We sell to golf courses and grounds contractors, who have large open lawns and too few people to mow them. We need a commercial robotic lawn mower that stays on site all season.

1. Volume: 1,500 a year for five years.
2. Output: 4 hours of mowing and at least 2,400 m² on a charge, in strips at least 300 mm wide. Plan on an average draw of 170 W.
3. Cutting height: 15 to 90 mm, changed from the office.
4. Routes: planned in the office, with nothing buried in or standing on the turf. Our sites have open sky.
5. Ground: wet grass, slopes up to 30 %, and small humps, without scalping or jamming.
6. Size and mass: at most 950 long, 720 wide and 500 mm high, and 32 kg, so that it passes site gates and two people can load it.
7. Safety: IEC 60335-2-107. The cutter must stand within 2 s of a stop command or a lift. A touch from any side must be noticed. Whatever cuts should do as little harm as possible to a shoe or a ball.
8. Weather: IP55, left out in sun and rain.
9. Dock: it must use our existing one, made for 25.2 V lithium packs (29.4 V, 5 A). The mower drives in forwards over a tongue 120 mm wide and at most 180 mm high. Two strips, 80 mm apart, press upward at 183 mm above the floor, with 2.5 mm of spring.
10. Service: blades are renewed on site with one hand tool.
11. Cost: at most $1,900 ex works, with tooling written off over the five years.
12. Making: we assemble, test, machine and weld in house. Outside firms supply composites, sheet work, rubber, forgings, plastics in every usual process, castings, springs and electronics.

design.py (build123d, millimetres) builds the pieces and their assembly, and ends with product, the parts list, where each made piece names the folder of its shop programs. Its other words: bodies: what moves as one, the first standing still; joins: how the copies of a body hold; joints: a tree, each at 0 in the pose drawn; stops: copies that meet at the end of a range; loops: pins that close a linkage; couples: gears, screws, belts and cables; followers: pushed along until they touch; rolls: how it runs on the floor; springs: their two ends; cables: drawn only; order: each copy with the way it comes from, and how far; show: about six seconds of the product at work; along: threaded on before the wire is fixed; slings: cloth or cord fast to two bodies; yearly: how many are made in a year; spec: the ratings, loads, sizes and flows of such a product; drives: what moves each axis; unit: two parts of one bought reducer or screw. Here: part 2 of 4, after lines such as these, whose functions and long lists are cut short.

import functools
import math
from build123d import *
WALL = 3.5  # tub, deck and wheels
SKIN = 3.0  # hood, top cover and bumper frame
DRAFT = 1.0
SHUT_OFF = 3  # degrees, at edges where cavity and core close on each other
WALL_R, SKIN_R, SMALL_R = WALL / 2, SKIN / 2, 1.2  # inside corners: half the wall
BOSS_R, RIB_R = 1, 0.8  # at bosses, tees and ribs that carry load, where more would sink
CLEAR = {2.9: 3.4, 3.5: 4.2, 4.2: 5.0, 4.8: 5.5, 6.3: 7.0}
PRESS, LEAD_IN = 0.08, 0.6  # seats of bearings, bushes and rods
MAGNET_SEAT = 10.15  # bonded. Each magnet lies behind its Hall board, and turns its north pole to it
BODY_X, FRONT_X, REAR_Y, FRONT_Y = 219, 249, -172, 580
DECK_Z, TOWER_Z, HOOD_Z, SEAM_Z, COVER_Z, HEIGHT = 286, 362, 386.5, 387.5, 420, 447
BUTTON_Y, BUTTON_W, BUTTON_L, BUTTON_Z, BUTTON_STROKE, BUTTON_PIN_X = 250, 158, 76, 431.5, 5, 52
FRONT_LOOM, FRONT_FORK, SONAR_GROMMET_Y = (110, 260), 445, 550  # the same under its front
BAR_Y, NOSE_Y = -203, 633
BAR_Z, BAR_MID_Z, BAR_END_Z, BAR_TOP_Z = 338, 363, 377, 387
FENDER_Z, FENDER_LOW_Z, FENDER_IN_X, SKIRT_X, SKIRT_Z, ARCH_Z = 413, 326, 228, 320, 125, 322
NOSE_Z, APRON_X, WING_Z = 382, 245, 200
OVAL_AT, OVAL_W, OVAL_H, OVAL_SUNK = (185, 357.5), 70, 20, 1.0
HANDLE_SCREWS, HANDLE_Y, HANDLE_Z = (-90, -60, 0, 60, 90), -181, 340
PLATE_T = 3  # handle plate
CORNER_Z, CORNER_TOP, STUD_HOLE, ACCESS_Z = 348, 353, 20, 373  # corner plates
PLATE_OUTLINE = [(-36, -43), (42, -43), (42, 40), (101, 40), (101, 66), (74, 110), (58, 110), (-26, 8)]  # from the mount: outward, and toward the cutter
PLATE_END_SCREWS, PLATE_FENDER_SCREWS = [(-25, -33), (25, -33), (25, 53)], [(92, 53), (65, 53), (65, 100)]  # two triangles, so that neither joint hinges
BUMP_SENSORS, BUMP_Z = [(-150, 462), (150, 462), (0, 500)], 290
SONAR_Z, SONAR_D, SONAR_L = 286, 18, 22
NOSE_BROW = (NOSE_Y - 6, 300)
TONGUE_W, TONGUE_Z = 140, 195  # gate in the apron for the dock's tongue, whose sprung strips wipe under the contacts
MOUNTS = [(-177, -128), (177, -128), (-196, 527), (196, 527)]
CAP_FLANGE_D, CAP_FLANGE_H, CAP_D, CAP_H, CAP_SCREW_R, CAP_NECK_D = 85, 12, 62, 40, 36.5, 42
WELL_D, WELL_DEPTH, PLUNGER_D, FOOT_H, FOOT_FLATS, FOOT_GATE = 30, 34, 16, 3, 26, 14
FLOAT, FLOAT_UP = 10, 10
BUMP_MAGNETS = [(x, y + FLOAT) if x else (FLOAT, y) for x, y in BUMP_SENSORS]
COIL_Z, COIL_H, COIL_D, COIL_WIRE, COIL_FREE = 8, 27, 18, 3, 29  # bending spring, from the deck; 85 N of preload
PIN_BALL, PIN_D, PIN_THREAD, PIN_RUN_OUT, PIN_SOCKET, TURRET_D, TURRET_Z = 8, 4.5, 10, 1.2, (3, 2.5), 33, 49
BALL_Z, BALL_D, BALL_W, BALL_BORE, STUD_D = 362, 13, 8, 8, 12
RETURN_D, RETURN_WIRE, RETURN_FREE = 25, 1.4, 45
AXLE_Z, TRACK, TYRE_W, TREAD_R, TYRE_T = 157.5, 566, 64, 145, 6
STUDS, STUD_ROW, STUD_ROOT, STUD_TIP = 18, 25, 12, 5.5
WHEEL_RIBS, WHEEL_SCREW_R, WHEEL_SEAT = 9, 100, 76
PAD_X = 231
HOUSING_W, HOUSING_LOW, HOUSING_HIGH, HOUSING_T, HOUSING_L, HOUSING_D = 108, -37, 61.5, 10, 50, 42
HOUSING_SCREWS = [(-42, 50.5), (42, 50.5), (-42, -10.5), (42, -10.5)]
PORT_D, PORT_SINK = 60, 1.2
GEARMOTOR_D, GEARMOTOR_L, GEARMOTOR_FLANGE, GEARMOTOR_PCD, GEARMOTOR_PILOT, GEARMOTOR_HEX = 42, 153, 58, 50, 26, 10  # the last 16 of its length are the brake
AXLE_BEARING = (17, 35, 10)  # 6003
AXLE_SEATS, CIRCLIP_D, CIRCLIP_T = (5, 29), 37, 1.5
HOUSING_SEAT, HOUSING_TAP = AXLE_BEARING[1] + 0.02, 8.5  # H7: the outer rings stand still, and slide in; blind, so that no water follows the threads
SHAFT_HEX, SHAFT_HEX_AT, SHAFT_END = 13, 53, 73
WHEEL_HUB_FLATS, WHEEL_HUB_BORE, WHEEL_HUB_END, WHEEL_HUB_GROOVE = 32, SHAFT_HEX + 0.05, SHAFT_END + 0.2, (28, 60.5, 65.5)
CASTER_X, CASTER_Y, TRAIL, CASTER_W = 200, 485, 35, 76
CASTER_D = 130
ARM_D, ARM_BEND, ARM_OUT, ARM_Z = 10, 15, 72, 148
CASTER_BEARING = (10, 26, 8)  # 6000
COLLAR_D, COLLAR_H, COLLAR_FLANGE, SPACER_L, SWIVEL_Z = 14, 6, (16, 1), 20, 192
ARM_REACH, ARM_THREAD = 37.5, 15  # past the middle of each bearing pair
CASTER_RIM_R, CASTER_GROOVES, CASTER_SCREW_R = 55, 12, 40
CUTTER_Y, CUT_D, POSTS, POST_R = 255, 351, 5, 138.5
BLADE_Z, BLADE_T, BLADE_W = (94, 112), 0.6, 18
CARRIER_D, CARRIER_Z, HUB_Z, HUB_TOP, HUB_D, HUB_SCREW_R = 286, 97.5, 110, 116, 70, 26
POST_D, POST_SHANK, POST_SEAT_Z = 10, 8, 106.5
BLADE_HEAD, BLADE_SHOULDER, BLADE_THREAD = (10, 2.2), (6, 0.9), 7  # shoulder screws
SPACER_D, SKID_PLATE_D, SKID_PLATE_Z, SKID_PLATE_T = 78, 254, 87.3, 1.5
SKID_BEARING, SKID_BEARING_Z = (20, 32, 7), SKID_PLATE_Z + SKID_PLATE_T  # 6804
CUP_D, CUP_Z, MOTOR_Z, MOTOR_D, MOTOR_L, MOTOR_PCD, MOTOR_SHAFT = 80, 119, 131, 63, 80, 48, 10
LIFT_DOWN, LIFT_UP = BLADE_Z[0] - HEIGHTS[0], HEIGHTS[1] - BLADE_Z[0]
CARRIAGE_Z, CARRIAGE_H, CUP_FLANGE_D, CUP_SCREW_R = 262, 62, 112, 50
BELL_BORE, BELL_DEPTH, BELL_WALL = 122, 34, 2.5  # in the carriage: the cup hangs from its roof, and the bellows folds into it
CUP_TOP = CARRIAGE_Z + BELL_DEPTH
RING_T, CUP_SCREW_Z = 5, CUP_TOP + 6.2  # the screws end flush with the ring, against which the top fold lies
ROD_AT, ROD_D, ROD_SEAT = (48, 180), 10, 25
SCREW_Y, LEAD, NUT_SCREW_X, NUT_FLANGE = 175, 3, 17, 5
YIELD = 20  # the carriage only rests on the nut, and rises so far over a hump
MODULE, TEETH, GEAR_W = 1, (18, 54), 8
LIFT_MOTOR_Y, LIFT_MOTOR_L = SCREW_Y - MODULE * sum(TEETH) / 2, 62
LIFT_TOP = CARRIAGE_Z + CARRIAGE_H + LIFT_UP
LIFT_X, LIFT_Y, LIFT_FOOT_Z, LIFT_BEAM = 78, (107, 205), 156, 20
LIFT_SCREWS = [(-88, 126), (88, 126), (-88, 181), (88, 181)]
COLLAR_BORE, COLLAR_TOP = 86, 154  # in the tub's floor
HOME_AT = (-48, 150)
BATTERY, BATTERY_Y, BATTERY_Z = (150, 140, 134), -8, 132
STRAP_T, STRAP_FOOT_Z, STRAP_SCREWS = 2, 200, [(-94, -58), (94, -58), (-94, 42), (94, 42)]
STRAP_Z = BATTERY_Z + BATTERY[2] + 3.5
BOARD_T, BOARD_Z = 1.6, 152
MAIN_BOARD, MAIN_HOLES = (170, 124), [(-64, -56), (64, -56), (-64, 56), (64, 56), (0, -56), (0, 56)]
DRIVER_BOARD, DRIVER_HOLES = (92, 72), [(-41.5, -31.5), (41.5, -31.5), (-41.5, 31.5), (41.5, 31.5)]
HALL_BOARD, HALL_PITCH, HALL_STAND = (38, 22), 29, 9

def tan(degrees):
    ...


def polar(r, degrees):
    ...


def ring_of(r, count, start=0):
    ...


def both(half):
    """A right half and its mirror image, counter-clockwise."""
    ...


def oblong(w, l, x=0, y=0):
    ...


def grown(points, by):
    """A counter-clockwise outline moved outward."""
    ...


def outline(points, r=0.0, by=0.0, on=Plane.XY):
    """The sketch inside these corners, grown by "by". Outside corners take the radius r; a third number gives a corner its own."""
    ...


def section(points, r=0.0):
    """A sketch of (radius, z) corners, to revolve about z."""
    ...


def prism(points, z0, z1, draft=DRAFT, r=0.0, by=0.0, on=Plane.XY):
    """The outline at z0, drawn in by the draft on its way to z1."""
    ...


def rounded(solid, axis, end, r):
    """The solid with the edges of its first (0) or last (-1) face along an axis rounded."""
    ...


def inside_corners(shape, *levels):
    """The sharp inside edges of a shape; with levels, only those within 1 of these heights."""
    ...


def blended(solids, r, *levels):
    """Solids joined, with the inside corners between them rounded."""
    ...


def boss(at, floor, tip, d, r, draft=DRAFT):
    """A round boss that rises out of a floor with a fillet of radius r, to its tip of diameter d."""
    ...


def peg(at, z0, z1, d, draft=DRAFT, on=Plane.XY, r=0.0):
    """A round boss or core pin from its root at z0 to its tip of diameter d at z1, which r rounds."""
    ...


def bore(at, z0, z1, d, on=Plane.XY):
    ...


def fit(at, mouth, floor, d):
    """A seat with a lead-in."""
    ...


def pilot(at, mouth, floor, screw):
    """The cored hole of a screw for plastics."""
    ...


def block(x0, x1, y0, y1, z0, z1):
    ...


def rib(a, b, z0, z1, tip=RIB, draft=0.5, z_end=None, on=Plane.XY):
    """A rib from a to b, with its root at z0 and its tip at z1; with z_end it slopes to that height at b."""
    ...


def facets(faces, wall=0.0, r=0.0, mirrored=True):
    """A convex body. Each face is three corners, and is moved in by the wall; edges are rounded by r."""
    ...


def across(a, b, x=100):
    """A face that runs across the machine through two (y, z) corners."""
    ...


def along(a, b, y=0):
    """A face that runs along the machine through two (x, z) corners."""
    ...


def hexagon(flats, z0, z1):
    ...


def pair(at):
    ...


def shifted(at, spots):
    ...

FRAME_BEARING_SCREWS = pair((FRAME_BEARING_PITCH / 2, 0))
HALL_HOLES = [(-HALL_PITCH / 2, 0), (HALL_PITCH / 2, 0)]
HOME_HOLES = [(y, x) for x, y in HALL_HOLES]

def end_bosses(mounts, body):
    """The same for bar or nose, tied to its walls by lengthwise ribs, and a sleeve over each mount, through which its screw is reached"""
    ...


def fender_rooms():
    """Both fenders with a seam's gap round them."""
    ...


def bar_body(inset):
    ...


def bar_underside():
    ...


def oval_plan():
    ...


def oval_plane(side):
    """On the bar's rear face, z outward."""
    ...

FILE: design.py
@functools.cache
def make_rear_bar():
    bosses, holes = end_bosses(MOUNTS[:2], bar_body)
    handle = [(x, HANDLE_Y) for x in HANDLE_SCREWS]
    with BuildPart() as bar:
        add(bar_body(0))
        add([bar_body(SKIN), bar_underside(), *fender_rooms()], mode=Mode.SUBTRACT)
        add(bosses + [boss(at, BAR_MID_Z - SKIN, HANDLE_Z + PLATE_T, 12, RIB_R, 0.5) for at in handle])
        add([rib((x, BAR_Y), (x, -150), BAR_MID_Z, HANDLE_Z + PLATE_T + 1, 1.5) & bar_body(SKIN / 2) for x in (-75, -30, 30, 75)])
        add(holes + [pilot(at, HANDLE_Z, BAR_MID_Z - SKIN, 6.3) for at in handle], mode=Mode.SUBTRACT)
        add([prism(oval_plan(), 1, -OVAL_SUNK, 8, by=1.1, on=oval_plane(s)) for s in (-1, 1)], mode=Mode.SUBTRACT)
    return bar.part


def make_oval_pad():
    with BuildPart() as pad:
        add(prism(oval_plan(), 0, 3.5, 3))
        fillet(pad.faces().sort_by(Axis.Z)[-1].edges(), 1)
    return pad.part


@functools.cache
def nose_body(inset):
    brow, corner, side = NOSE_BROW, 228, 295
    faces = [across((NOSE_Y, SKIRT_Z), brow), across(brow, (602, 364)), across((602, 364), (552, NOSE_Z)), across((400, NOSE_Z), (552, NOSE_Z)),
             ((corner, NOSE_Y, SKIRT_Z), (side, NOSE_Y - 67, SKIRT_Z), (corner - 2.5, *brow)), along((side, SKIRT_Z), (288, 340), 500), along((288, 340), (266, NOSE_Z), 500),
             ((corner - 2.5, *brow), (288, NOSE_Y - 70, 320), (corner - 2, 590, 368)), across((345, 100), (350, NOSE_Z)), across((400, 100), (600, 100))]
    bay = both([(290, 300), (153, 439, 20)])
    return facets(faces, inset, SKIN_R if inset else 2.5).cut(prism(bay, 90, 400, -1, by=inset - 3.6)).solid()


def nose_cuts():
    """What opens the nose's walls: toward the deck, beside the apron, and for the dock's tongue."""
    wings = [(APRON_X - 4, 90), (340, 90), (340, WING_Z), (APRON_X + 2, WING_Z)]
    wing = Solid.extrude(outline(wings, on=Plane.XZ.offset(-300)), (0, 400, 0))
    gate = Solid.extrude(outline(both([(TONGUE_W / 2 + 15, 90), (TONGUE_W / 2, TONGUE_Z, 8)]), on=Plane.XZ.offset(-FRONT_Y)), (0, 100, 0))
    return [block(-270, 270, 300, 470, 90, FENDER_LOW_Z), wing, wing.mirror(Plane.YZ), gate, block(-340, 340, 300, 700, 80, SKIRT_Z)]


def sonar_plane(side):
    """On the nose's front face, z outward."""
    lean = (NOSE_Y - NOSE_BROW[0]) / (NOSE_BROW[1] - SKIRT_Z)
    return Plane((side * FRONT_LOOM[0], NOSE_Y - (SONAR_Z - SKIRT_Z) * lean, SONAR_Z), x_dir=(1, 0, 0), z_dir=(0, 1, lean))


@functools.cache
def nose_moulding():
    """The nose before the holes of its ultrasonic sensors are drilled."""
    bosses, holes = end_bosses(MOUNTS[2:], nose_body)
    with BuildPart() as nose:
        add(nose_body(0))
        add([nose_body(SKIN), *nose_cuts(), *fender_rooms()], mode=Mode.SUBTRACT)
        fillet(inside_corners(nose.part, NOSE_Z - SKIN), SKIN_R)
        add([rib((x, 430), (x, NOSE_Y), NOSE_Z, CORNER_TOP + 5, 1.4) & nose_body(SKIN / 2) for x in (-130, -50, 50, 130)] + bosses + [boss(at, NOSE_Z - SKIN, BUMP_Z, 15, RIB_R, 0.5) for at in BUMP_MAGNETS])
        add(holes + [hole for at in BUMP_MAGNETS for hole in (bore(at, BUMP_Z, BUMP_Z + 3, MAGNET_SEAT), peg(at, BUMP_Z, NOSE_Z - SKIN, 7.4, 0.5))], mode=Mode.SUBTRACT)
    return nose.part


def make_nose():
    with BuildPart() as nose:
        add(nose_moulding())
        add([bore((0, 0), 1, -SKIN - 1, SONAR_D + 0.5, sonar_plane(side)) for side in (-1, 1)], mode=Mode.SUBTRACT)
    return nose.part


def make_corner_plate():
    """Joins bar or nose to a fender, and carries a frame bearing on two M4"""
    with BuildPart() as plate:
        extrude(outline([(*p, 5) for p in PLATE_OUTLINE]), CORNER_TOP - CORNER_Z, dir=(0, 0, 1))
        Hole(STUD_HOLE / 2)
        with Locations(*FRAME_BEARING_SCREWS):
            Hole(2)
        with Locations(*PLATE_END_SCREWS, *PLATE_FENDER_SCREWS):
            Hole(CLEAR[4.8] / 2 + 0.25)
    return plate.part


def make_handle_plate():
    """Closes the middle of the rear bar, which is the carrying handle."""
    with BuildPart() as plate:
        extrude(outline(oblong(2 * HANDLE_SCREWS[-1] + 30, 32), 5), PLATE_T, dir=(0, 0, 1))
        with Locations(*((x, 0) for x in HANDLE_SCREWS)):
            Hole(CLEAR[6.3] / 2)
    return plate.part


# Bumper mounts. z from the deck's top

COIL_TOP, BALL_UP = COIL_Z + COIL_H, BALL_Z - DECK_Z
BEND_UP, NUB_R = COIL_Z + COIL_H / 2, COIL_D / 2 - COIL_WIRE - 0.2
PIN_FOOT, PIN_NECK, PIN_TOP, STUD_FOOT = BEND_UP - 1.5, BEND_UP + math.sqrt(PIN_BALL**2 - PIN_D**2) / 2, COIL_TOP + PIN_THREAD, BEND_UP + 6
SWING = math.degrees(math.asin(FLOAT / (BALL_UP - BEND_UP)))
TURRET_STOP = STUD_D / 2 / math.cos(math.radians(SWING)) + (TURRET_Z - BEND_UP) * tan(SWING)  # radius of the turret's mouth
STOP_RIBS, STOP_RIB_W, STOP_RIB_TOP = 8, 2.5, TURRET_Z + 3  # on the stud


def make_mount_cap():
    """Its turret, inside the bellows, stops the stud's swing, and leaves the stud's flange room to rise at any swing."""
    f, r, neck, turret, h, screws = CAP_FLANGE_D / 2, CAP_D / 2, CAP_NECK_D / 2, TURRET_D / 2, CAP_FLANGE_H, ring_of(CAP_SCREW_R, 4)
    with BuildPart() as cap:
        revolve(section([(f, 0), (f - 0.25, h, 2), (r, h, SMALL_R), (r - 0.5, CAP_H, 2), (neck, CAP_H, 0.5), (neck, CAP_H + 3), (neck - 2, CAP_H + 3), (neck - 2, CAP_H, 1), (turret + 0.2, CAP_H, 1), (turret, TURRET_Z, 1),
                         (TURRET_STOP + 2.5 * tan(DRAFT), TURRET_Z), (TURRET_STOP, TURRET_Z - 2.5), (turret - 2.5, TURRET_Z - 2.5, SMALL_R), (turret - 2.3, CAP_H - 2.5, 3.5),
                         (r - 3, CAP_H - 2.5, SMALL_R), (r - 2.4, 3), (r - 0.2, 3), (r, h - 2.5, SMALL_R), (f - 2.7, h - 2.5, SMALL_R), (f - 2.5, 0)]), Axis.Z)
        add([peg(at, h - 1, 0, 7.4) for at in screws])
        add([peg(at, 0, h, CLEAR[3.5] - 0.2, 0.5) for at in screws], mode=Mode.SUBTRACT)
    return cap.part


def make_mount_bellows():
    """4 % under the cap's neck and the stud."""
    neck, stud = 0.96 * CAP_NECK_D / 2, 0.96 * STUD_D / 2
    with BuildPart() as bellows:
        revolve(section([(r, CAP_H + z) for r, z in [(neck, 0), (27, 0), (27, 0.6), (23.4, 2.8), (30, 6.2), (30, 7), (22.6, 10.6), (24, 12.4), (23.4, 13.2), (stud + 1.8, 14), (stud + 1.8, 16), (stud, 16), (stud, 12.6),
                                                     (21.9, 11.9), (20.6, 10.2), (28, 6.6), (neck, 3)]]), Axis.Z)
    return bellows.part


def make_plunger_guide():
    """Its sleeve is the stop when the machine is lifted"""
    low, r = FOOT_H + FLOAT_UP - WELL_DEPTH, PLUNGER_D / 2
    with BuildPart() as guide:
        revolve(section([(r + 0.5, low), (r + 2.4, low), (r + 2.7, 0, 0.4), (17, 0), (17, 1.5), (19.7, 1.5), (19.7, 0), (32.4, 0), (32.4, 3), (22, 3), (21, 4.5), (15.7, 4.5), (14.7, 3), (r + 2.7, 3, SMALL_R), (r + 2.6, 6), (r + 0.25, 6)]), Axis.Z)
    return guide.part


def make_plunger():
    """Two flats keep it from turning in its well; a third keeps the gate's scar off the wall. Its post holds the pivot pin's ball from above. The magnet's north pole faces down"""
    low, r, magnet, seat, top = -WELL_DEPTH, PLUNGER_D / 2, MAGNET_SEAT / 2, PIN_BALL / 2 + 0.05, BEND_UP + PIN_BALL / 2
    with BuildPart() as plunger:
        revolve(section([(magnet, low), (WELL_D / 2 - 0.3, low), (WELL_D / 2 - 0.3, low + FOOT_H), (r + 0.35, low + FOOT_H), (r, COIL_Z), (NUB_R, COIL_Z), (NUB_R - 0.05, COIL_Z + 5), (5.4, BEND_UP), (5.1, top),
                         (3.25, top), (2.9, BEND_UP + 2.5), (seat, BEND_UP), (4.6, low + 3), (magnet, low + 3)]), Axis.Z)
        with Locations((0, 0, BEND_UP)):
            Sphere(seat, arc_size1=0, align=(Align.CENTER, Align.CENTER, Align.MIN), mode=Mode.SUBTRACT)
        add([block(s * FOOT_FLATS / 2, s * WELL_D, -WELL_D, WELL_D, low, low + FOOT_H) for s in (-1, 1)], mode=Mode.SUBTRACT)
        add(block(-WELL_D, WELL_D, FOOT_GATE, WELL_D, low, low + FOOT_H), mode=Mode.SUBTRACT)
    return plunger.part


def make_pivot_pin():
    """Ties stud to plunger through the bending spring, and so carries the machine. Greased ball with a hexagon socket of 3, M4 up to its shoulder"""
    ball, r, (flats, depth) = PIN_BALL / 2, PIN_D / 2, PIN_SOCKET
    with BuildPart() as pin:
        with BuildSketch(Plane.XZ):
            with BuildLine():
                Polyline((r, PIN_NECK), (r, COIL_TOP), (2, COIL_TOP), (2, PIN_TOP - 0.5), (1.5, PIN_TOP), (0, PIN_TOP), (0, PIN_FOOT), (ball - 0.5, PIN_FOOT), (ball, BEND_UP))
                TangentArc((ball, BEND_UP), (r, PIN_NECK), tangent=(0, 1))
            make_face()
        revolve(axis=Axis.Z)
        add([hexagon(flats, PIN_FOOT, PIN_FOOT + depth), bore((0, 0), PIN_FOOT, PIN_FOOT + depth + 1, flats)], mode=Mode.SUBTRACT)
    return pin.part


STUD_THREAD = (COIL_TOP + 1.5, PIN_TOP + 1.5)


def stud_moulding():
    """The ball stud before it is tapped. Its ribs taper by the swing, so that they meet the turret's mouth at the same swing however far the plunger has risen."""
    r, flange, spigot = STUD_D / 2, COIL_D / 2 + 0.5, BALL_BORE / 2 - 0.05
    shoulder, top = BALL_UP - BALL_W / 2, BALL_UP + BALL_W / 2 - 0.3
    tip = TURRET_STOP / math.cos(math.radians(SWING)) - (STOP_RIB_TOP - BEND_UP) * tan(SWING)
    taper = peg((0, 0), COIL_TOP + 2, STOP_RIB_TOP, 2 * tip, SWING)
    with BuildPart() as stud:
        revolve(section([(0, STUD_FOOT), (5.2, STUD_FOOT), (NUB_R - 0.05, COIL_TOP - 4), (NUB_R, COIL_TOP), (flange, COIL_TOP), (flange - 0.1, COIL_TOP + 2.5), (r + 0.1, COIL_TOP + 2.7),
                         (r - 0.1, CAP_H + 17), (5.3, shoulder - 4), (5.2, shoulder), (spigot, shoulder), (spigot - 0.07, top - 1), (spigot - 0.7, top), (0, top)]), Axis.Z)
        add([rib(a, b, COIL_TOP + 1, STOP_RIB_TOP + 1, STOP_RIB_W) & taper for a, b in zip(ring_of(r - 1.5, STOP_RIBS), ring_of(flange, STOP_RIBS))])
        add([fit((0, 0), STUD_FOOT, COIL_TOP, PIN_D + 0.05), bore((0, 0), COIL_TOP, STUD_THREAD[0], 4.1), peg((0, 0), STUD_THREAD[0], top - 19, 2.7, 0.5), pilot((0, 0), top, top - 16.5, 4.2)], mode=Mode.SUBTRACT)
    return stud.part


def make_ball_stud():
    """Its flange seats the bending spring, against which the pivot pin draws it down; a screw holds the frame bearing's ball on its spigot"""
    with BuildPart() as stud:
        add(stud_moulding())
        add([bore((0, 0), *STUD_THREAD, 4), bore((0, 0), STUD_THREAD[0], STUD_THREAD[1] + 2.5, 3.3)], mode=Mode.SUBTRACT)
    return stud.part


def make_tube(outer, inner, length):
    """Springs, spacers, bearing rings, washers and bands, from z = 0."""
    with BuildPart() as tube:
        with BuildSketch():
            Circle(outer / 2)
            Circle(inner / 2, mode=Mode.SUBTRACT)
        extrude(amount=length)
    return tube.part


def make_return_spring():
    return make_tube(RETURN_D, RETURN_D - 2 * RETURN_WIRE, WELL_DEPTH - FOOT_H)


def make_bending_spring():
    return make_tube(COIL_D, COIL_D - 2 * COIL_WIRE, COIL_H)


STOP_SPRING_D, STOP_SPRING_WIRE, STOP_SPRING_FREE, STOP_SPRING_H = 16.5, 1.0, 58, BUTTON_Z - 2.5 - HOOD_Z


def make_stop_spring():
    return make_tube(STOP_SPRING_D, STOP_SPRING_D - 2 * STOP_SPRING_WIRE, STOP_SPRING_H)


# Drive units and wheels. z outward along the axle, from the tub's pad

WHEEL_IN, WHEEL_OUT = (TRACK - TYRE_W) / 2 - PAD_X, (TRACK + TYRE_W) / 2 - PAD_X
GEARMOTOR_SCREWS = ring_of(GEARMOTOR_PCD / 2, 4, 45)
CIRCLIP_AT = AXLE_SEATS[1] + AXLE_BEARING[2]
AXLE_SEAL_AT = CIRCLIP_AT + CIRCLIP_T  # the circlip is the seal's shoulder


def housing_plan():
    return oblong(HOUSING_W, HOUSING_HIGH - HOUSING_LOW, 0, (HOUSING_HIGH + HOUSING_LOW) / 2)


@functools.cache
def housing_casting():
    """The drive housing before its bore and threads are cut."""
    x, ledge = HOUSING_W / 2 - 1, HOUSING_SCREWS[2][1] - 6
    with BuildPart() as casting:
        add(prism(housing_plan(), 0, HOUSING_T, 2, 9))
        add(prism(housing_plan(), HOUSING_T, 4, 5, 9, -3), mode=Mode.SUBTRACT)
        add([peg((0, 0), 3, HOUSING_L, HOUSING_D, 0.75), *(peg(at, 3, HOUSING_T, 11.5, 3) for at in HOUSING_SCREWS), *(peg(at, 3, 14, 8, 3) for at in GEARMOTOR_SCREWS)])
        add([rib(root, at, 3, 13.5, 7, 3) for root, at in zip(ring_of(HOUSING_D / 2 - 2, 4, 45), GEARMOTOR_SCREWS)])
        add([rib((0, 19), (0, HOUSING_HIGH - 1), 3, HOUSING_T - 1, 2.5, 3), *(rib((s * 14, ledge), (s * x, ledge), 3, HOUSING_T - 1, 2.5, 3) for s in (-1, 1)), *(rib((s * 14, 15), (s * 42, 50.5), 3, HOUSING_T - 1, 2.5, 3) for s in (-1, 1))])
        add([peg(at, HOUSING_T, 0, 5.6, 2) for at in HOUSING_SCREWS], mode=Mode.SUBTRACT)
    return casting.part


def make_drive_housing():
    """Seats: two bearings 6003, circlip DIN 472 35 x 1.5, shaft seal 17 x 35 x 7; inside"""
    r = HOUSING_SEAT / 2
    with BuildPart() as housing:
        add(housing_casting())
        revolve(section([(0, 0), (GEARMOTOR_PILOT / 2, 0), (GEARMOTOR_PILOT / 2, AXLE_SEATS[0]), (r, AXLE_SEATS[0]), (r, CIRCLIP_AT), (CIRCLIP_D / 2, CIRCLIP_AT), (CIRCLIP_D / 2, CIRCLIP_AT + 1.6),
                         (r, CIRCLIP_AT + 1.6), (r, HOUSING_L - 1), (r + 0.5, HOUSING_L), (0, HOUSING_L)]), Axis.Z, mode=Mode.SUBTRACT)
        add([hole for at in GEARMOTOR_SCREWS for hole in (bore(at, 0, HOUSING_TAP, 4), bore(at, 0, HOUSING_TAP + 2, 3.3))], mode=Mode.SUBTRACT)
    return housing.part


def make_drive_gasket():
    """1.5 mm of rubber on the tub's port ring"""
    return make_tube(PORT_D + 2 * WALL + 1, PORT_D, 1.5)


SHAFT_COLLAR, SHAFT_SOCKET, SHAFT_TAP, SOCKET_FLATS = 21, 13, 16, GEARMOTOR_HEX + 0.2
SEAL_TRACK, SHAFT_CONE = AXLE_BEARING[0] - 0.06, (AXLE_BEARING[0] - 1, 1.5)  # h11, so that the outer bearing slides over it; lead-in for bearing and lip


def make_wheel_shaft():
    """Hexagon socket for the gearmotor, hexagon and M6 for the wheel"""
    r, track, start, (first, second) = AXLE_BEARING[0] / 2, SEAL_TRACK / 2, AXLE_SEATS[0], AXLE_SEATS
    with BuildPart() as shaft:
        add(hexagon(SHAFT_HEX, SHAFT_HEX_AT, SHAFT_END))
        revolve(section([(SHAFT_HEX / 2 - 0.3, SHAFT_END), (r, SHAFT_END - r + SHAFT_HEX / 2 - 0.3), (r, SHAFT_END)]), Axis.Z, mode=Mode.SUBTRACT)
        revolve(section([(0, start), (r - 0.5, start), (r, start + 0.5), (r, first + AXLE_BEARING[2]), (SHAFT_COLLAR / 2, first + AXLE_BEARING[2]), (SHAFT_COLLAR / 2, second), (r, second),
                         (r, CIRCLIP_AT), (track, CIRCLIP_AT + 1), (track, SHAFT_HEX_AT - SHAFT_CONE[1]), (SHAFT_CONE[0] / 2, SHAFT_HEX_AT), (0, SHAFT_HEX_AT)]), Axis.Z)
        add([hexagon(SOCKET_FLATS, start, start + SHAFT_SOCKET), bore((0, 0), start, start + SHAFT_SOCKET + 3, SOCKET_FLATS), bore((0, 0), SHAFT_END, SHAFT_END - SHAFT_TAP, 6),
             bore((0, 0), SHAFT_END, SHAFT_END - SHAFT_TAP - 4, 5)], mode=Mode.SUBTRACT)
    return shaft.part


RIM_R, RIM_TAPER = TREAD_R - TYRE_T, 0.6


def wheel_hub_blank():
    """Hexagon bar with a groove, which the wheel's plastic fills."""
    d, z0, z1 = WHEEL_HUB_GROOVE
    return hexagon(WHEEL_HUB_FLATS, SHAFT_HEX_AT, WHEEL_HUB_END).cut(bore((0, 0), z0, z1, 2 * WHEEL_HUB_FLATS).cut(bore((0, 0), z0, z1, d)))


def make_wheel_hub():
    """Moulded into the wheel; the centre screw clamps it on the shaft's shoulder, metal to metal"""
    with BuildPart() as hub:
        add(wheel_hub_blank())
        add(hexagon(WHEEL_HUB_BORE, SHAFT_HEX_AT, WHEEL_HUB_END), mode=Mode.SUBTRACT)
    return hub.part


@functools.cache
def make_drive_wheel():
    """Its cone shrouds the housing against grass."""
    a, b, floor, screws, spokes = WHEEL_IN, WHEEL_OUT, SHAFT_HEX_AT, ring_of(WHEEL_SCREW_R, 3), range(0, 360, 360 // WHEEL_RIBS)
    under = Solid.revolve(section([(38, a - 3), (RIM_R, a - 3), (RIM_R, a + 1), (55, a + 1)]), 360, Axis.Z)  # the ribs end within the disc
    with BuildPart() as wheel:
        revolve(section([(0, floor), (25.5, floor, 1), (27.5, a - 4, 1), (38, a - 4), (55, a), (RIM_R, a), (RIM_R - RIM_TAPER, b), (RIM_R - RIM_TAPER - 2.6, b), (RIM_R - 3.8, a + WALL, 1.5), (54.6, a + WALL), (37.6, a - 4 + WALL),
                         (30.8, a - 4 + WALL, SKIN_R), (28.8, floor + WALL, 3), (0, floor + WALL)]), Axis.Z)
        add([rib(polar(28.1, t), polar(RIM_R - 2, t), a - 2, SHAFT_END - 1, 1.7).cut(under) for t in spokes] + [peg(at, a + 1, WHEEL_SEAT, 8.5, 0.5) for at in screws])
        fillet(inside_corners(wheel.part), RIB_R)
        add(prism(ring_of((WHEEL_HUB_FLATS + 6) / math.sqrt(3), 6), WHEEL_HUB_END, floor + 1, -0.5, 3))
        add([rib(polar(10, t), polar(30, t), floor + 1, SHAFT_END - 2, 1.7) for t in spokes])
        add([wheel_hub_blank(), *(pilot(at, WHEEL_SEAT, WHEEL_SEAT - 12, 3.5) for at in screws), *(peg(at, a, WHEEL_SEAT - 14, 4, 0.5) for at in screws)], mode=Mode.SUBTRACT)
    return wheel.part


def make_tyre():
    middle, pitch = (WHEEL_IN + WHEEL_OUT) / 2, 360 / STUDS
    rows = [(middle, 0), (middle - STUD_ROW, pitch / 2), (middle + STUD_ROW, pitch / 2)]
    with BuildPart() as tyre:
        revolve(section([(RIM_R, WHEEL_IN), (TREAD_R, WHEEL_IN, 1), (TREAD_R, WHEEL_OUT, 1), (RIM_R - RIM_TAPER, WHEEL_OUT)]), Axis.Z)
        add([Solid.make_cone(STUD_ROOT / 2, STUD_TIP / 2, AXLE_Z - TREAD_R + 0.5, Plane((*polar(TREAD_R - 0.5, t), z), z_dir=polar(1, t)))
             for z, start in rows for t in (start + k * pitch for k in range(STUDS))])
    return tyre.part


def make_wheel_cover():
    """A dished disc with six raised spokes"""
    r, low, top, t = RIM_R - RIM_TAPER - 3.2, WHEEL_SEAT, WHEEL_OUT - 0.5, 2.5
    spokes = [Plane.XY.rotated((0, 0, a)) for a in range(30, 360, 60)]
    spoke = [(38, -11), (121, -23), (121, 23), (38, 11)]
    with BuildPart() as cover:
        revolve(section([(0, top - t), (31, top - t), (43, low), (114, low), (125, top - t), (r - 2.2, top - t), (r - 2, low), (r, low), (r - 0.2, top, 1.5), (124, top), (113, low + t), (44, low + t), (32, top), (0, top)]), Axis.Z)
        add([prism(spoke, low + t - 0.5, top - 2, 35, on=on) & bore((0, 0), low, top, 240) for on in spokes])
        add([prism(grown(spoke, -0.4), low, top - 2 - t, 35, on=on) for on in spokes], mode=Mode.SUBTRACT)
        add([bore(at, low, top, CLEAR[3.5]) for at in ring_of(WHEEL_SCREW_R, 3)], mode=Mode.SUBTRACT)
    return cover.part


# Casters

CASTER_Z = CASTER_D / 2
BEARING_END = SPACER_L / 2 + CASTER_BEARING[2]


def arm_path(side):
    """Corners of a caster arm, from the top of its spindle to the end of its axle."""
    return [(0, 0, SWIVEL_Z + ARM_REACH), (0, 0, ARM_Z), (side * ARM_OUT, -TRAIL, ARM_Z), (side * ARM_OUT, -TRAIL, CASTER_Z), (-side * ARM_REACH, -TRAIL, CASTER_Z)]


def make_caster_arm(side):
    """M10 at both ends."""
    corners = arm_path(side)
    with BuildPart() as arm:
        with BuildLine():
            FilletPolyline(*corners, radius=ARM_BEND)
        with BuildSketch(Plane.XY.offset(corners[0][2])):
            Circle(ARM_D / 2)
        sweep()
    return arm.part


def make_left_caster_arm():
    return make_caster_arm(-1)


def make_right_caster_arm():
    return make_caster_arm(1)

def make_caster_collar():
    """Bears on an inner ring at z = 0; its flange keeps a shield on."""
    r, hole, flange, under = COLLAR_D / 2, (ARM_D + 0.1) / 2, COLLAR_FLANGE[0] / 2, COLLAR_H - COLLAR_FLANGE[1]
    with BuildPart() as collar:
        revolve(section([(hole, 0), (r - 0.4, 0), (r, 0.4), (r, under), (flange, under), (flange, COLLAR_H), (hole, COLLAR_H)]), Axis.Z)
    return collar.part


def make_arm_collar():
    """The same, of the arm's steel, and welded to it."""
    with BuildPart() as collar:
        add(make_caster_collar())
    return collar.part


def make_caster_spacer():
    return make_tube(COLLAR_D, ARM_D + 0.1, SPACER_L)


CASTER_FACE, CASTER_SCREW_Z, SPIGOT_D, SPIGOT_H = CASTER_W / 2 - 1, 5, 6.4, 2
CASTER_GATE = CASTER_RIM_R + 0.5  # a flat in the flange, which keeps the gate's scar off the tread


def make_caster_half():
    """Two of these, face to face, are a wheel's body; the spigots of each set its bearing seat in line with the other's"""
    r, seat, face = CASTER_RIM_R, (CASTER_BEARING[1] - PRESS) / 2, CASTER_FACE
    heads, tips = ring_of(CASTER_SCREW_R, 2, 45), ring_of(CASTER_SCREW_R, 2, -45)
    with BuildPart() as half:
        revolve(section([(11.6, 0), (15.4, 0), (15.7, BEARING_END - 3, SMALL_R), (18.6, BEARING_END - 3, 2), (27, face - 3, SKIN_R), (r - 2.8, face - 3, BOSS_R), (r - 2.3, 0), (r - 0.3, 0), (r, face - 3, BOSS_R),
                         (r + 2.5, face - 3), (r + 2.5, face), (25, face), (16.5, BEARING_END, SMALL_R), (seat + 0.4, BEARING_END), (seat, BEARING_END - LEAD_IN), (seat, SPACER_L / 2), (11.7, SPACER_L / 2)]), Axis.Z)
        add([rib(polar(15, a), polar(r - 1.5, a), face - 1, 6, 1.5).cut(peg((0, 0), face + 1, BEARING_END - 3, 34, 24)) for a in range(0, 360, 90)])
        fillet(inside_corners(half.part).filter_by(lambda edge: edge.length > 3 and math.hypot(edge.center().X, edge.center().Y) > seat + 1), RIB_R)
        add([boss(at, face - 3, 0, 12.5, BOSS_R, 0.5) for at in heads] + [boss(at, face - 3, 0, 8.5, BOSS_R, 0.5) for at in tips])
        add([solid for at in tips for solid in (bore(at, 0, 0.5 - SPIGOT_H, SPIGOT_D), peg(at, 0.5 - SPIGOT_H, -SPIGOT_H, SPIGOT_D - 1, 45))])
        add([*(peg(at, face, CASTER_SCREW_Z, 8, 0.5) for at in heads), *(bore(at, 0, CASTER_SCREW_Z, CLEAR[3.5]) for at in heads), *(bore(at, 0, SPIGOT_H + 0.3, SPIGOT_D + 0.08) for at in heads),
             *(pilot(at, -SPIGOT_H, 11, 3.5) for at in tips), *(peg(at, face, 13, 4, 0.5) for at in tips)], mode=Mode.SUBTRACT)
        split(bisect_by=Plane((CASTER_GATE, 0, face), z_dir=(1, 0, -tan(DRAFT))), keep=Keep.BOTTOM)
    return half.part


def make_caster_tread():
    """Its bore is 2 % under the rim."""
    r, flange, w, lip = 0.98 * CASTER_RIM_R, 0.98 * (CASTER_RIM_R + 2.5), CASTER_W / 2, CASTER_FACE - 3
    with BuildPart() as tread:
        revolve(section([(r - 0.3, 0), (r, -lip, BOSS_R), (flange, -lip), (flange, -w), (CASTER_Z, -w, 7), (CASTER_Z, w, 7), (flange, w), (flange, lip), (r, lip, BOSS_R)]), Axis.Z)
        with PolarLocations(CASTER_Z, CASTER_GROOVES, start_angle=5):
            Box(1.6, 4, CASTER_W - 20, mode=Mode.SUBTRACT)
    return tread.part


def make_caster_shield():
    """Pressed on a collar, up to its flange, it keeps grass off the bearing"""
    r, low, top = COLLAR_D / 2, BEARING_END + 1, BEARING_END + COLLAR_H - COLLAR_FLANGE[1]
    with BuildPart() as shield:
        revolve(section([(r - 0.04, low), (15.6, low), (23.2, CASTER_FACE - 1), (21.4, CASTER_FACE - 1), (14.6, low + 1.8), (r + 1.9, low + 1.8), (r + 1.8, top), (r - 0.04, top)]), Axis.Z)
    return shield.part


# Cutter, about its own axis at the machine's heights

POST_ANGLES = [270 + 360 * k / POSTS for k in range(POSTS)]
HUB_SCREWS = ring_of(HUB_SCREW_R, POSTS, 90)
HUB_PILOT, HUB_LOW, KEY, KEYWAY, KEY_TO, RIM_UNDER = 24, SKID_BEARING_Z + 0.3, 3, 3.06, 6.4, 98.8
HUB_SEAT, HUB_SHOULDER, HUB_RECESS = SKID_BEARING[0] + 0.01, SKID_BEARING_Z + SKID_BEARING[2], (14, 92.5)  # k6
BLADE_HEADS = (BLADE_Z[0] - BLADE_T / 2 - 0.1, BLADE_Z[1] + BLADE_T / 2 + 0.2)
POST_ENDS = (BLADE_HEADS[0] + BLADE_SHOULDER[1], BLADE_HEADS[1] - BLADE_SHOULDER[1])


def make_blade_carrier():
    r, web, low = CARRIER_D / 2, 101, CARRIER_Z
    with BuildPart() as carrier:
        revolve(section([(HUB_PILOT / 2 + 0.15, HUB_Z), (HUB_PILOT / 2 + 0.6, RIM_UNDER), (15.5, RIM_UNDER), (16, HUB_Z - 3), (34, HUB_Z - 3), (36, low), (39, low), (40, web), (91.5, web), (92, low), (94.5, low), (95, web), (120, web), (124, RIM_UNDER),
                         (r, RIM_UNDER), (r - 0.1, 102), (126, 102), (122, 104), (44, 104), (HUB_D / 2, HUB_Z)]), Axis.Z)
        add([rib(polar(37, a), polar(126, a), web + 1, RIM_UNDER, 2.5, 3) for a in range(18, 360, 36)] + [peg(at, HUB_Z - 2, low, 9, 2) for at in HUB_SCREWS])
        for at in ring_of(POST_R, POSTS, POST_ANGLES[0]):
            add([peg(at, RIM_UNDER, 102, 16.8, 2), peg(at, 102, POST_SEAT_Z, 11.5, 28), peg(at, RIM_UNDER, low, 12, 45)])
            add(bore(at, low, POST_SEAT_Z, POST_SHANK), mode=Mode.SUBTRACT)
        add([bore(at, low, HUB_Z, 4) for at in HUB_SCREWS], mode=Mode.SUBTRACT)  # M4
    return carrier.part


def make_pivot_post():
    """Knurled, and pressed into the carrier; at each end a blade swings on the shoulder of a screw that is renewed with it. M4 through."""
    (low, high), shank = POST_ENDS, POST_SHANK / 2 + 0.015
    with BuildPart() as post:
        revolve(section([(2, low), (shank - 0.3, low), (shank, low + 0.5), (shank, POST_SEAT_Z), (POST_D / 2, POST_SEAT_Z), (POST_D / 2, high), (2, high)]), Axis.Z)
    return post.part


BLADE_TIP, BLADE_HEEL, BLADE_TIP_W, BLADE_HOLE, BEVEL = CUT_D / 2 - POST_R, -9, 11, 6.3, 20


def blade_plan():
    return [(BLADE_HEEL, -BLADE_W / 2, 2), (BLADE_TIP, -BLADE_TIP_W / 2, 0.5), (BLADE_TIP, BLADE_TIP_W / 2, 0.5), (BLADE_HEEL, BLADE_W / 2, 2)]


def make_blade():
    """Both long edges cut, so the motor may turn either way."""
    with BuildPart() as blade:
        extrude(outline(blade_plan()), BLADE_T, dir=(0, 0, 1))
        Hole(BLADE_HOLE / 2)
        for s in (-1, 1):
            out = Vector((BLADE_W - BLADE_TIP_W) / 2, s * (BLADE_TIP - BLADE_HEEL)).normalized()
            split(bisect_by=Plane((BLADE_HEEL, s * BLADE_W / 2, 0.05), z_dir=out * tan(BEVEL) + Vector(0, 0, 1)), keep=Keep.BOTTOM)
    return blade.part


def make_cutter_hub():
    """Bore 10 H7 with a keyway DIN 6885 3 D10; seat of the skid plate's bearing 6804."""
    r, spigot, shaft, seat, recess = HUB_D / 2, HUB_PILOT / 2, MOTOR_SHAFT / 2, HUB_SEAT / 2, HUB_RECESS[0] / 2
    with BuildPart() as hub:
        revolve(section([(shaft, HUB_RECESS[1]), (recess, HUB_RECESS[1]), (recess, HUB_LOW), (seat - 0.5, HUB_LOW), (seat, HUB_LOW + 0.5), (seat, HUB_SHOULDER),
                         (spigot - 0.5, HUB_SHOULDER), (spigot, HUB_SHOULDER + 0.5), (spigot, HUB_Z), (r, HUB_Z), (r, HUB_TOP), (shaft, HUB_TOP)]), Axis.Z)
        add(block(0, KEY_TO, -KEYWAY / 2, KEYWAY / 2, HUB_LOW, HUB_TOP), mode=Mode.SUBTRACT)
        with Locations(*((*at, HUB_TOP) for at in HUB_SCREWS)):
            CounterSinkHole(2.25, 4.5, HUB_TOP - HUB_Z, 90)
    return hub.part


HUB_WASHER_D, HUB_WASHER_BOSS, HUB_WASHER_TOP, HUB_WASHER_SINK = 23, HUB_RECESS[0] - 0.2, HUB_RECESS[1] - 0.7, 11.2


def make_hub_washer():
    """Clamps the skid bearing's inner ring and the hub on the motor's shoulder; countersunk for ISO 10642 M5, flush with the skid plate"""
    r, boss, sink, hole = HUB_WASHER_D / 2, HUB_WASHER_BOSS / 2, HUB_WASHER_SINK / 2, 2.75
    with BuildPart() as washer:
        revolve(section([(sink, SKID_PLATE_Z), (r, SKID_PLATE_Z), (r, SKID_BEARING_Z), (boss, SKID_BEARING_Z), (boss, HUB_WASHER_TOP), (hole, HUB_WASHER_TOP), (hole, SKID_PLATE_Z + sink - hole)]), Axis.Z)
    return washer.part


STANDOFF_D, SKID_STANDOFF, SKID_SCREW_Z = 4.2, 5, 94


def make_skid_spacer():
    """Idles on its bearing, whose outer ring lies between its lip and the skid plate."""
    r, seat, low, top, lip = SPACER_D / 2, (SKID_BEARING[1] - PRESS) / 2, SKID_BEARING_Z, CARRIER_Z - 0.8, HUB_SHOULDER + 2
    with BuildPart() as spacer:
        revolve(section([(seat - 1.7, HUB_SHOULDER), (seat, HUB_SHOULDER), (seat, low + LEAD_IN), (seat + 0.4, low), (seat + 2.8, low), (seat + 3, top - 2.5), (r - 2.6, top - 2.5), (r - 2.4, low), (r, low), (r - 0.2, top),
                         (seat + 3.8, top), (seat + 2.8, lip), (seat - 1.6, lip)]), Axis.Z)
        add([peg(at, top - 1, low, 10) for at in HUB_SCREWS])
        add([hole for at in HUB_SCREWS for hole in (peg(at, low, SKID_PLATE_Z + SKID_STANDOFF + 0.2, STANDOFF_D + 0.3), bore(at, low, top, 3.4), peg(at, top, SKID_SCREW_Z, 6.4))], mode=Mode.SUBTRACT)
    return spacer.part


SKID_PLATE_BORE, EDGE_BREAK = SKID_BEARING[1] - 4, 0.3


def skid_plate_blank():
    """The skid plate before its edges are broken."""
    with BuildPart() as plate:
        Cylinder(SKID_PLATE_D / 2, SKID_PLATE_T, align=(Align.CENTER, Align.CENTER, Align.MIN))
        Hole(SKID_PLATE_BORE / 2)
        with Locations(*HUB_SCREWS):
            Hole(STANDOFF_D / 2)
    return plate.part


def make_skid_plate():
    """Rim and bore are chamfered, for the hand that changes the blades; the standoffs' holes stay square, to clinch."""
    with BuildPart() as plate:
        add(skid_plate_blank())
        chamfer(plate.edges().filter_by(GeomType.CIRCLE).filter_by(lambda edge: edge.radius > STANDOFF_D), EDGE_BREAK)
    return plate.part


MOTOR_SCREWS, CUP_SCREWS = ring_of(MOTOR_PCD / 2, 4, 45), ring_of(CUP_SCREW_R, 4, 45)
CUP_SEAL, CUP_FLANGE_Z, CUP_TOP_R = (12, 22, 7), CUP_TOP - 4, CUP_D / 2 + 1.6
LIP_R, LIP_GAP = 46, 1.3  # step for the lip of the bellows
CUP_GATE = 54.5  # a flat in the flange's rim, which keeps the gate's scar off its seat


def make_motor_cup():
    """Seat of the motor's pilot, and of the shaft seal 12 x 22 x 7, which is pressed up against that pilot; only its foot shows."""
    r, floor, seat, f = CUP_D / 2, CUP_Z + 3, CUP_SEAL[1] / 2, CUP_FLANGE_D / 2
    with BuildPart() as cup:
        revolve(section([(seat, CUP_Z + 0.5), (seat + 0.5, CUP_Z), (r, CUP_Z, 3), (CUP_TOP_R, CUP_FLANGE_Z + LIP_GAP), (LIP_R + 0.5, CUP_FLANGE_Z + LIP_GAP), (LIP_R + 0.6, CUP_FLANGE_Z), (f - 0.15, CUP_FLANGE_Z), (f, CUP_TOP), (CUP_TOP_R - 2.5, CUP_TOP, 1), (r - 3.3, floor, 1.5), (seat + 3.5, floor, 1), (seat + 3, MOTOR_Z), (seat, MOTOR_Z)]), Axis.Z)
        split(bisect_by=Plane((CUP_GATE, 0, CUP_TOP), z_dir=(1, 0, -tan(DRAFT))), keep=Keep.BOTTOM)
        add([peg(at, floor - 1, MOTOR_Z, 12, 3) for at in MOTOR_SCREWS])
        add([*(peg(at, CUP_Z, MOTOR_Z - 4, 8.2, 3) for at in MOTOR_SCREWS), *(peg(at, MOTOR_Z - 4, MOTOR_Z, 4.5, 3) for at in MOTOR_SCREWS), *(peg(at, CUP_TOP, CUP_FLANGE_Z, CLEAR[4.2], 3) for at in CUP_SCREWS)], mode=Mode.SUBTRACT)
    return cup.part


# Cutting height

CUFF, NECK = 10, RING_T + 3
FOLDS, FOLD_T, FOLD_R, FOLD_ROOT, FOLD_CREST = 7, 1, 0.6, 44.5, 56  # wall, inside radius of a fold, and radii of the inner skin's corners
COLLAR_R, CUFF_T = COLLAR_BORE / 2 + 3.25, 1.6
BUSH = (10, 12, 8)


def make_cutter_bellows():
    """Its cuff has a groove for a band clamp; its lip lies between the cup's flange and the ring."""
    low, high, neck, lip = COLLAR_TOP, CUP_FLANGE_Z - NECK, CUP_TOP_R + 0.1, CUP_FLANGE_Z + CUFF_T
    rise, bends = (high - low) / (2 * FOLDS), (FOLD_R, FOLD_R + FOLD_T)
    skin = [(COLLAR_R - 0.3, low), *((FOLD_CREST if k % 2 else FOLD_ROOT, low + k * rise) for k in range(1, 2 * FOLDS)), (neck, high), (neck, lip)]
    inside = [(*at, bends[k % 2]) for k, at in enumerate(skin[1:-1])]
    outside = [(*at, bends[1 - k % 2]) for k, at in enumerate(grown(skin, FOLD_T)[1:-1])]
    cuff = [(COLLAR_R + CUFF_T + out, low - CUFF + up) for out, up in ((1, 0), (1, 2), (0, 2), (0, 7), (1, 7), (1, 8.5), (0, CUFF))]
    outer = [*cuff, *outside, (neck + FOLD_T, CUP_FLANGE_Z), (LIP_R, CUP_FLANGE_Z), (LIP_R, lip)]
    inner = [(COLLAR_R + 0.7, low - CUFF), (COLLAR_R - 0.3, low - CUFF + 1), skin[0], *inside, skin[-1]]
    with BuildPart() as bellows:
        revolve(section([*outer, *reversed(inner)]), Axis.Z)
    return bellows.part


def make_bellows_ring():
    """Four M4, for the screws that come down through carriage and cup."""
    with BuildPart() as ring:
        add(make_tube(CUP_FLANGE_D, 2 * (CUP_TOP_R + FOLD_T + 0.7), RING_T))
        with Locations(*CUP_SCREWS):
            Hole(2)
    return ring.part


NUT_POST_Z, NUT_POST_D = CARRIAGE_Z - NUT_FLANGE - YIELD, 7.5


def make_carriage():
    """About the cutter's axis. The left rod guides it in two bonded bushes; the right one, in a slot, keeps it from turning. Two posts slide in the lead nut's flange. Its bell carries the cup."""
    low, top, plate, ribs = CARRIAGE_Z, CARRIAGE_Z + CARRIAGE_H, CARRIAGE_Z + 3, CARRIAGE_Z + CARRIAGE_H - LIFT_BEAM - 3
    rods, nut, magnet = pair((ROD_AT[0], ROD_AT[1] - CUTTER_Y)), (0, SCREW_Y - CUTTER_Y), (HOME_AT[0], HOME_AT[1] - CUTTER_Y)
    plan, posts = both([(57.5, nut[1] - 14, 8), (57.5, nut[1] + 22, 8), (36, -30)]), shifted(nut, pair((NUT_SCREW_X, 0)))
    roof = CUP_TOP + SKIN
    with BuildPart() as carriage:
        add(prism(plan, low, low + 16))
        add(prism(plan, low + 16, plate, by=-2.4), mode=Mode.SUBTRACT)
        add(peg((0, 0), low, roof, BELL_BORE + 2 * BELL_WALL, r=BELL_WALL + SKIN_R))
        add([*(peg(at, plate - 1, top, BUSH[1] + 5.5, 0.5) for at in rods), peg((0, 0), roof - 1, CUP_TOP + 14, 77),
             *(peg(at, roof - 1, CUP_SCREW_Z, 10) for at in CUP_SCREWS), *(peg(at, low + 1, NUT_POST_Z, NUT_POST_D, 0.5) for at in posts)])
        add([rib(*(polar(r, math.degrees(math.atan2(y, x))) for r in (math.hypot(x, y) - 7, BELL_BORE / 2)), plate - 1, ribs, z_end=CUP_TOP - SKIN) for x, y in rods])
        fillet(inside_corners(carriage.part).filter_by(lambda edge: edge.bounding_box().size.Z > SKIN and abs(edge.center().X) < ROD_AT[0]), SKIN_R)
        fillet(inside_corners(carriage.part, plate, roof), BOSS_R)
        add([peg((0, 0), low, CUP_TOP, BELL_BORE, r=SKIN_R), peg((0, 0), low, low + 5, BELL_BORE, 15)], mode=Mode.SUBTRACT)
        add([peg(magnet, low, top, 14.5, 0.5), rib((magnet[0], magnet[1] + 6), (magnet[0], rods[0][1] - 7), low, ribs)])
        add([peg(rods[0], low, low + BUSH[2], BUSH[1] + 0.1, 0.5), peg(rods[0], top, top - BUSH[2], BUSH[1] + 0.1, 0.5), peg(rods[0], low + BUSH[2], top - BUSH[2], 10.8, 0.5),
             prism(oblong(ROD_D + 1.4, ROD_D + 0.3, *rods[1]), low, top, -0.5, ROD_D / 2)], mode=Mode.SUBTRACT)
        add([peg((0, 0), CUP_TOP + 14, CUP_TOP, 72), bore(nut, low, plate, 21), bore(magnet, top, top - 3, MAGNET_SEAT), peg(magnet, low, top - 5, 9, 0.5), *(peg(at, CUP_SCREW_Z, CUP_TOP, 4.5) for at in CUP_SCREWS),
             *(pilot(at, NUT_POST_Z, NUT_POST_Z + 13, 3.5) for at in posts), *(peg(at, plate, NUT_POST_Z + 15, 3, 0.5) for at in posts)], mode=Mode.SUBTRACT)
    return carriage.part


LIFT_ROOF, LIFT_MOTOR_SCREWS, LIFT_BEARING = LIFT_TOP + 3, [(-8.5, LIFT_MOTOR_Y), (8.5, LIFT_MOTOR_Y)], (8, 22, 7)
ROD_END, BEARING_TOP, KEEPER_SCREWS = LIFT_TOP + 12, LIFT_ROOF + LIFT_BEARING[2], pair((14.3, SCREW_Y))
GEAR_Z = BEARING_TOP + 4
GEAR_TOP, LIFT_MOTOR_Z = GEAR_Z + GEAR_W + 2, GEAR_Z - 5.5


def lift_body(inset):
    plan = oblong(2 * LIFT_X, LIFT_Y[1] - LIFT_Y[0], 0, sum(LIFT_Y) / 2)
    return rounded(prism(plan, LIFT_FOOT_Z, LIFT_ROOF - inset, SHUT_OFF, 15, -inset), Axis.Z, -1, SKIN_R + SKIN - inset)


def make_lift_tower():
    """Holds the tops of rods and lead screw, and the lift's gearmotor. Seat of a bearing 608, which two washers keep in; a beam and the window's lintel carry its thrust."""
    screw, motor, stands = (0, SCREW_Y), (0, LIFT_MOTOR_Y), shifted(HOME_AT, HOME_HOLES)
    feet = [prism(oblong(28, 69, x, (LIFT_SCREWS[0][1] + LIFT_SCREWS[2][1]) / 2), LIFT_FOOT_Z, LIFT_FOOT_Z + WALL, 3, 4) for x in (-LIFT_X - 3, LIFT_X + 3)]
    gussets = [rib((s * (LIFT_X - 4), y), (s * (LIFT_X + 15), y), LIFT_FOOT_Z + 2, LIFT_FOOT_Z + 45, z_end=LIFT_FOOT_Z + 5) for s in (-1, 1) for y in (136, 171)]
    with BuildPart() as tower:
        add(blended([lift_body(0), *feet, *gussets], SMALL_R))
        add([*(boss(at, LIFT_ROOF, ROD_END + 3, ROD_D + 6, SKIN_R) for at in pair(ROD_AT)), boss(screw, LIFT_ROOF, BEARING_TOP, 28, SKIN_R), *(peg(at, LIFT_ROOF - 1, LIFT_ROOF + HALL_STAND, 5.8) for at in stands)])
        add([boss(motor, LIFT_ROOF, LIFT_MOTOR_Z + 3, 32.6, SKIN_R), *(peg(at, LIFT_ROOF - 1, BEARING_TOP, 6.4) for at in KEEPER_SCREWS)])
        add(lift_body(SKIN), mode=Mode.SUBTRACT)
        add(rib((-LIFT_X, SCREW_Y - 12), (LIFT_X, SCREW_Y - 12), LIFT_TOP + 1, LIFT_TOP - LIFT_BEAM, 2.2) & lift_body(SKIN / 2))
        fillet(inside_corners(tower.part).filter_by_position(Axis.Z, LIFT_TOP - LIFT_BEAM + 1, LIFT_TOP), BOSS_R)
        add([peg(motor, LIFT_TOP, LIFT_MOTOR_Z, 27.4, r=BOSS_R), prism(oblong(124, 40, 0, LIFT_Y[1]), LIFT_FOOT_Z, LIFT_TOP - LIFT_BEAM, 0.5), prism(oblong(44, 34, 0, LIFT_Y[0]), LIFT_FOOT_Z, 252, 3)], mode=Mode.SUBTRACT)
        add([*(peg(at, LIFT_TOP, ROD_END, ROD_D + 0.2, 0.5) for at in pair(ROD_AT)), bore(screw, LIFT_TOP, LIFT_ROOF, 18), fit(screw, BEARING_TOP, LIFT_ROOF, LIFT_BEARING[1] - PRESS), bore(motor, LIFT_MOTOR_Z, GEAR_Z, 7.2),
             *(bore(at, LIFT_MOTOR_Z, GEAR_Z, 3.4) for at in LIFT_MOTOR_SCREWS), *(pilot(at, BEARING_TOP, LIFT_TOP, 2.9) for at in KEEPER_SCREWS), *(pilot(at, LIFT_ROOF + HALL_STAND, LIFT_ROOF - 0.2, 2.9) for at in stands),
             *(bore(at, LIFT_FOOT_Z, LIFT_FOOT_Z + WALL, CLEAR[4.2]) for at in LIFT_SCREWS)], mode=Mode.SUBTRACT)
    return tower.part


ROD_START = CARRIAGE_Z - LIFT_DOWN - ROD_SEAT


def make_guide_rod():
    with BuildPart() as rod:
        Cylinder(ROD_D / 2, ROD_END - ROD_START - 0.5, align=(Align.CENTER, Align.CENTER, Align.MIN))
    return rod.part


def gear_outline(teeth, start, z, backlash=0.3):
    """20 degree involute teeth; the first points along start."""
    pitch = MODULE * teeth / 2
    base, root, tip = pitch * math.cos(math.radians(20)), pitch - 1.25 * MODULE, pitch + MODULE
    involute = lambda r: math.sqrt((r / base) ** 2 - 1) - math.acos(base / r)
    half = lambda r: math.degrees((math.pi * MODULE - backlash) / 4 / pitch + involute(pitch) - involute(max(r, base)))
    first, edges = max(base, root), []
    at = lambda r, a: (*polar(r, a), z)
    for a in (start + 360 * k / teeth for k in range(teeth)):
        for s in (-1, 1):
            edges.append(Edge.make_three_point_arc(*(at(r, a + s * half(r)) for r in (first, (first + tip) / 2, tip))))
            edges += [Edge.make_line(at(root, a + s * half(root)), at(first, a + s * half(first)))] if first > root else []
        edges += [Edge.make_line(at(tip, a - half(tip)), at(tip, a + half(tip))), Edge.make_line(at(root, a + half(root)), at(root, a + 360 / teeth - half(root)))]
    return Face(Wire(edges))


def d_shape(d, flat, z0, z1):
    """A round with one flat, toward +x."""
    return bore((0, 0), z0, z1, d).cut(block(flat - d / 2, d, -d, d, z0 - 1, z1 + 1))


def make_lift_gear():
    """Its flange keeps the pinion on its shaft."""
    flange, rim = GEAR_Z + GEAR_W, MODULE * TEETH[1] / 2 - 3.6
    with BuildPart() as gear:
        extrude(gear_outline(TEETH[1], 270 + 180 / TEETH[1], GEAR_Z), GEAR_W, dir=(0, 0, 1))
        add([boss((0, 0), GEAR_Z, BEARING_TOP, 12.4, SMALL_R, 0), bore((0, 0), flange, GEAR_TOP, MODULE * TEETH[1] + 6)])
        revolve(section([(6.8, GEAR_Z + 2.5, SMALL_R), (rim - 0.2, GEAR_Z + 2.5, SMALL_R), (rim, GEAR_TOP), (6.6, GEAR_TOP)]), Axis.Z, mode=Mode.SUBTRACT)
        add([d_shape(8.05, 7.05, GEAR_TOP - GEAR_W, GEAR_TOP), peg((0, 0), BEARING_TOP, GEAR_TOP - GEAR_W, 8.1, 2)], mode=Mode.SUBTRACT)
    return gear.part


PINION_Z, PINION_TOP = LIFT_MOTOR_Z + 4, GEAR_Z + GEAR_W - 0.5  # from the end of its shaft's flat


def make_lift_pinion():
    hub = PINION_Z + GEAR_W
    with BuildPart() as pinion:
        extrude(gear_outline(TEETH[0], 90, GEAR_Z), PINION_TOP - GEAR_Z, dir=(0, 0, 1))
        add(bore((0, 0), PINION_Z, GEAR_Z, 8))
        revolve(section([(4.2, GEAR_Z + 2.5), (5.6, GEAR_Z + 2.5), (5.8, PINION_TOP), (0, PINION_TOP), (0, hub), (4, hub)]), Axis.Z, mode=Mode.SUBTRACT)
        add(d_shape(3.96, 3.47, PINION_Z, hub), mode=Mode.SUBTRACT)
    return pinion.part


# Battery, contacts and boards

STRAP_L, STRAP_LEG, STRAP_END, STRAP_BEND, PAD_SIZE = 128, BATTERY[0] / 2 + 3, 104, 2, (110, 90, 5)


def make_battery_strap():
    """Holds the battery down, and carries the main board on clinched standoffs."""
    t, r, low, top = STRAP_T, STRAP_BEND, STRAP_FOOT_Z, STRAP_Z
    under = both([(STRAP_END, low), (STRAP_LEG, low, r + t), (STRAP_LEG, top, r)])
    over = both([(STRAP_END, low + t), (STRAP_LEG + t, low + t, r), (STRAP_LEG + t, top + t, r + t)])
    with BuildPart() as strap:
        extrude(outline([*over, *reversed(under)], on=Plane.XZ), STRAP_L / 2, both=True)
        add([bore((x, y - BATTERY_Y), low, low + t, CLEAR[4.2] + 0.5) for x, y in STRAP_SCREWS] + [bore(at, top, top + t, STANDOFF_D) for at in MAIN_HOLES], mode=Mode.SUBTRACT)
    return strap.part


def make_battery_pad():
    with BuildPart() as pad:
        extrude(outline(oblong(*PAD_SIZE[:2]), 6), PAD_SIZE[2], dir=(0, 0, 1))
    return pad.part


CONTACT_D, CONTACT_H, CONTACT_L, CONTACT_FACE = 20, 4, 21, 9


def make_charging_contact():
    """M6 on its stem; z = 0 under the head, whose cone leads the dock's sprung strip on to its face."""
    r = CONTACT_D / 2
    with BuildPart() as contact:
        revolve(section([(0, -CONTACT_H), (CONTACT_FACE / 2, -CONTACT_H), (r, -1), (r, 0), (3, 0), (3, CONTACT_L - 0.6), (2.4, CONTACT_L), (0, CONTACT_L)]), Axis.Z)
    return contact.part


def make_board(size, holes):
    with BuildPart() as board:
        extrude(outline(oblong(*size), 2), BOARD_T, dir=(0, 0, 1))
        with Locations(*holes):
            Hole(1.6)
    return board.part


def make_main_board():
    return make_board(MAIN_BOARD, MAIN_HOLES)


def make_driver_board():
    return make_board(DRIVER_BOARD, DRIVER_HOLES)


def make_hall_board():
    return make_board(HALL_BOARD, HALL_HOLES)


# Bought parts


def make_turned(points, cuts=()):
    with BuildPart() as part:
        revolve(section(points), Axis.Z)
        if cuts:
            add(list(cuts), mode=Mode.SUBTRACT)
    return part.part


def make_tapping_screw(d, length):
    r, h = 0.95 * d, 0.83 * d
    cross = [block(-u, u, -v, v, h / 2, h) for u, v in ((0.45 * d, 0.1 * d), (0.1 * d, 0.45 * d))]
    return make_turned([(0, -length), (0.1 * d, -length), (d / 2, 0.8 * d - length), (d / 2, 0), (r, 0), (r, 0.48 * d), (0.62 * d, h), (0, h)], cross)


def make_machine_screw(d, length, head, key):
    """head: its outline from the shank to the top."""
    top = head[-1][1]
    return make_turned([(0, -length), (0.38 * d, -length), (d / 2, 0.12 * d - length), *head, (0, top)], [hexagon(key, top - 0.33 * d, top)])


def make_button_screw(d, length):
    r, h = {3: 2.85, 4: 3.8, 5: 4.75, 6: 5.25}[d], 0.55 * d
    return make_machine_screw(d, length, [(d / 2, 0), (r, 0), (r, 0.15 * h), (0.9 * r, 0.4 * h), (0.5 * r, h)], {3: 2, 4: 2.5, 5: 3, 6: 4}[d])


def make_cap_screw(length):
    return make_machine_screw(4, length, [(2, 0), (3.5, 0), (3.5, 3.6), (3.15, 4)], 3)
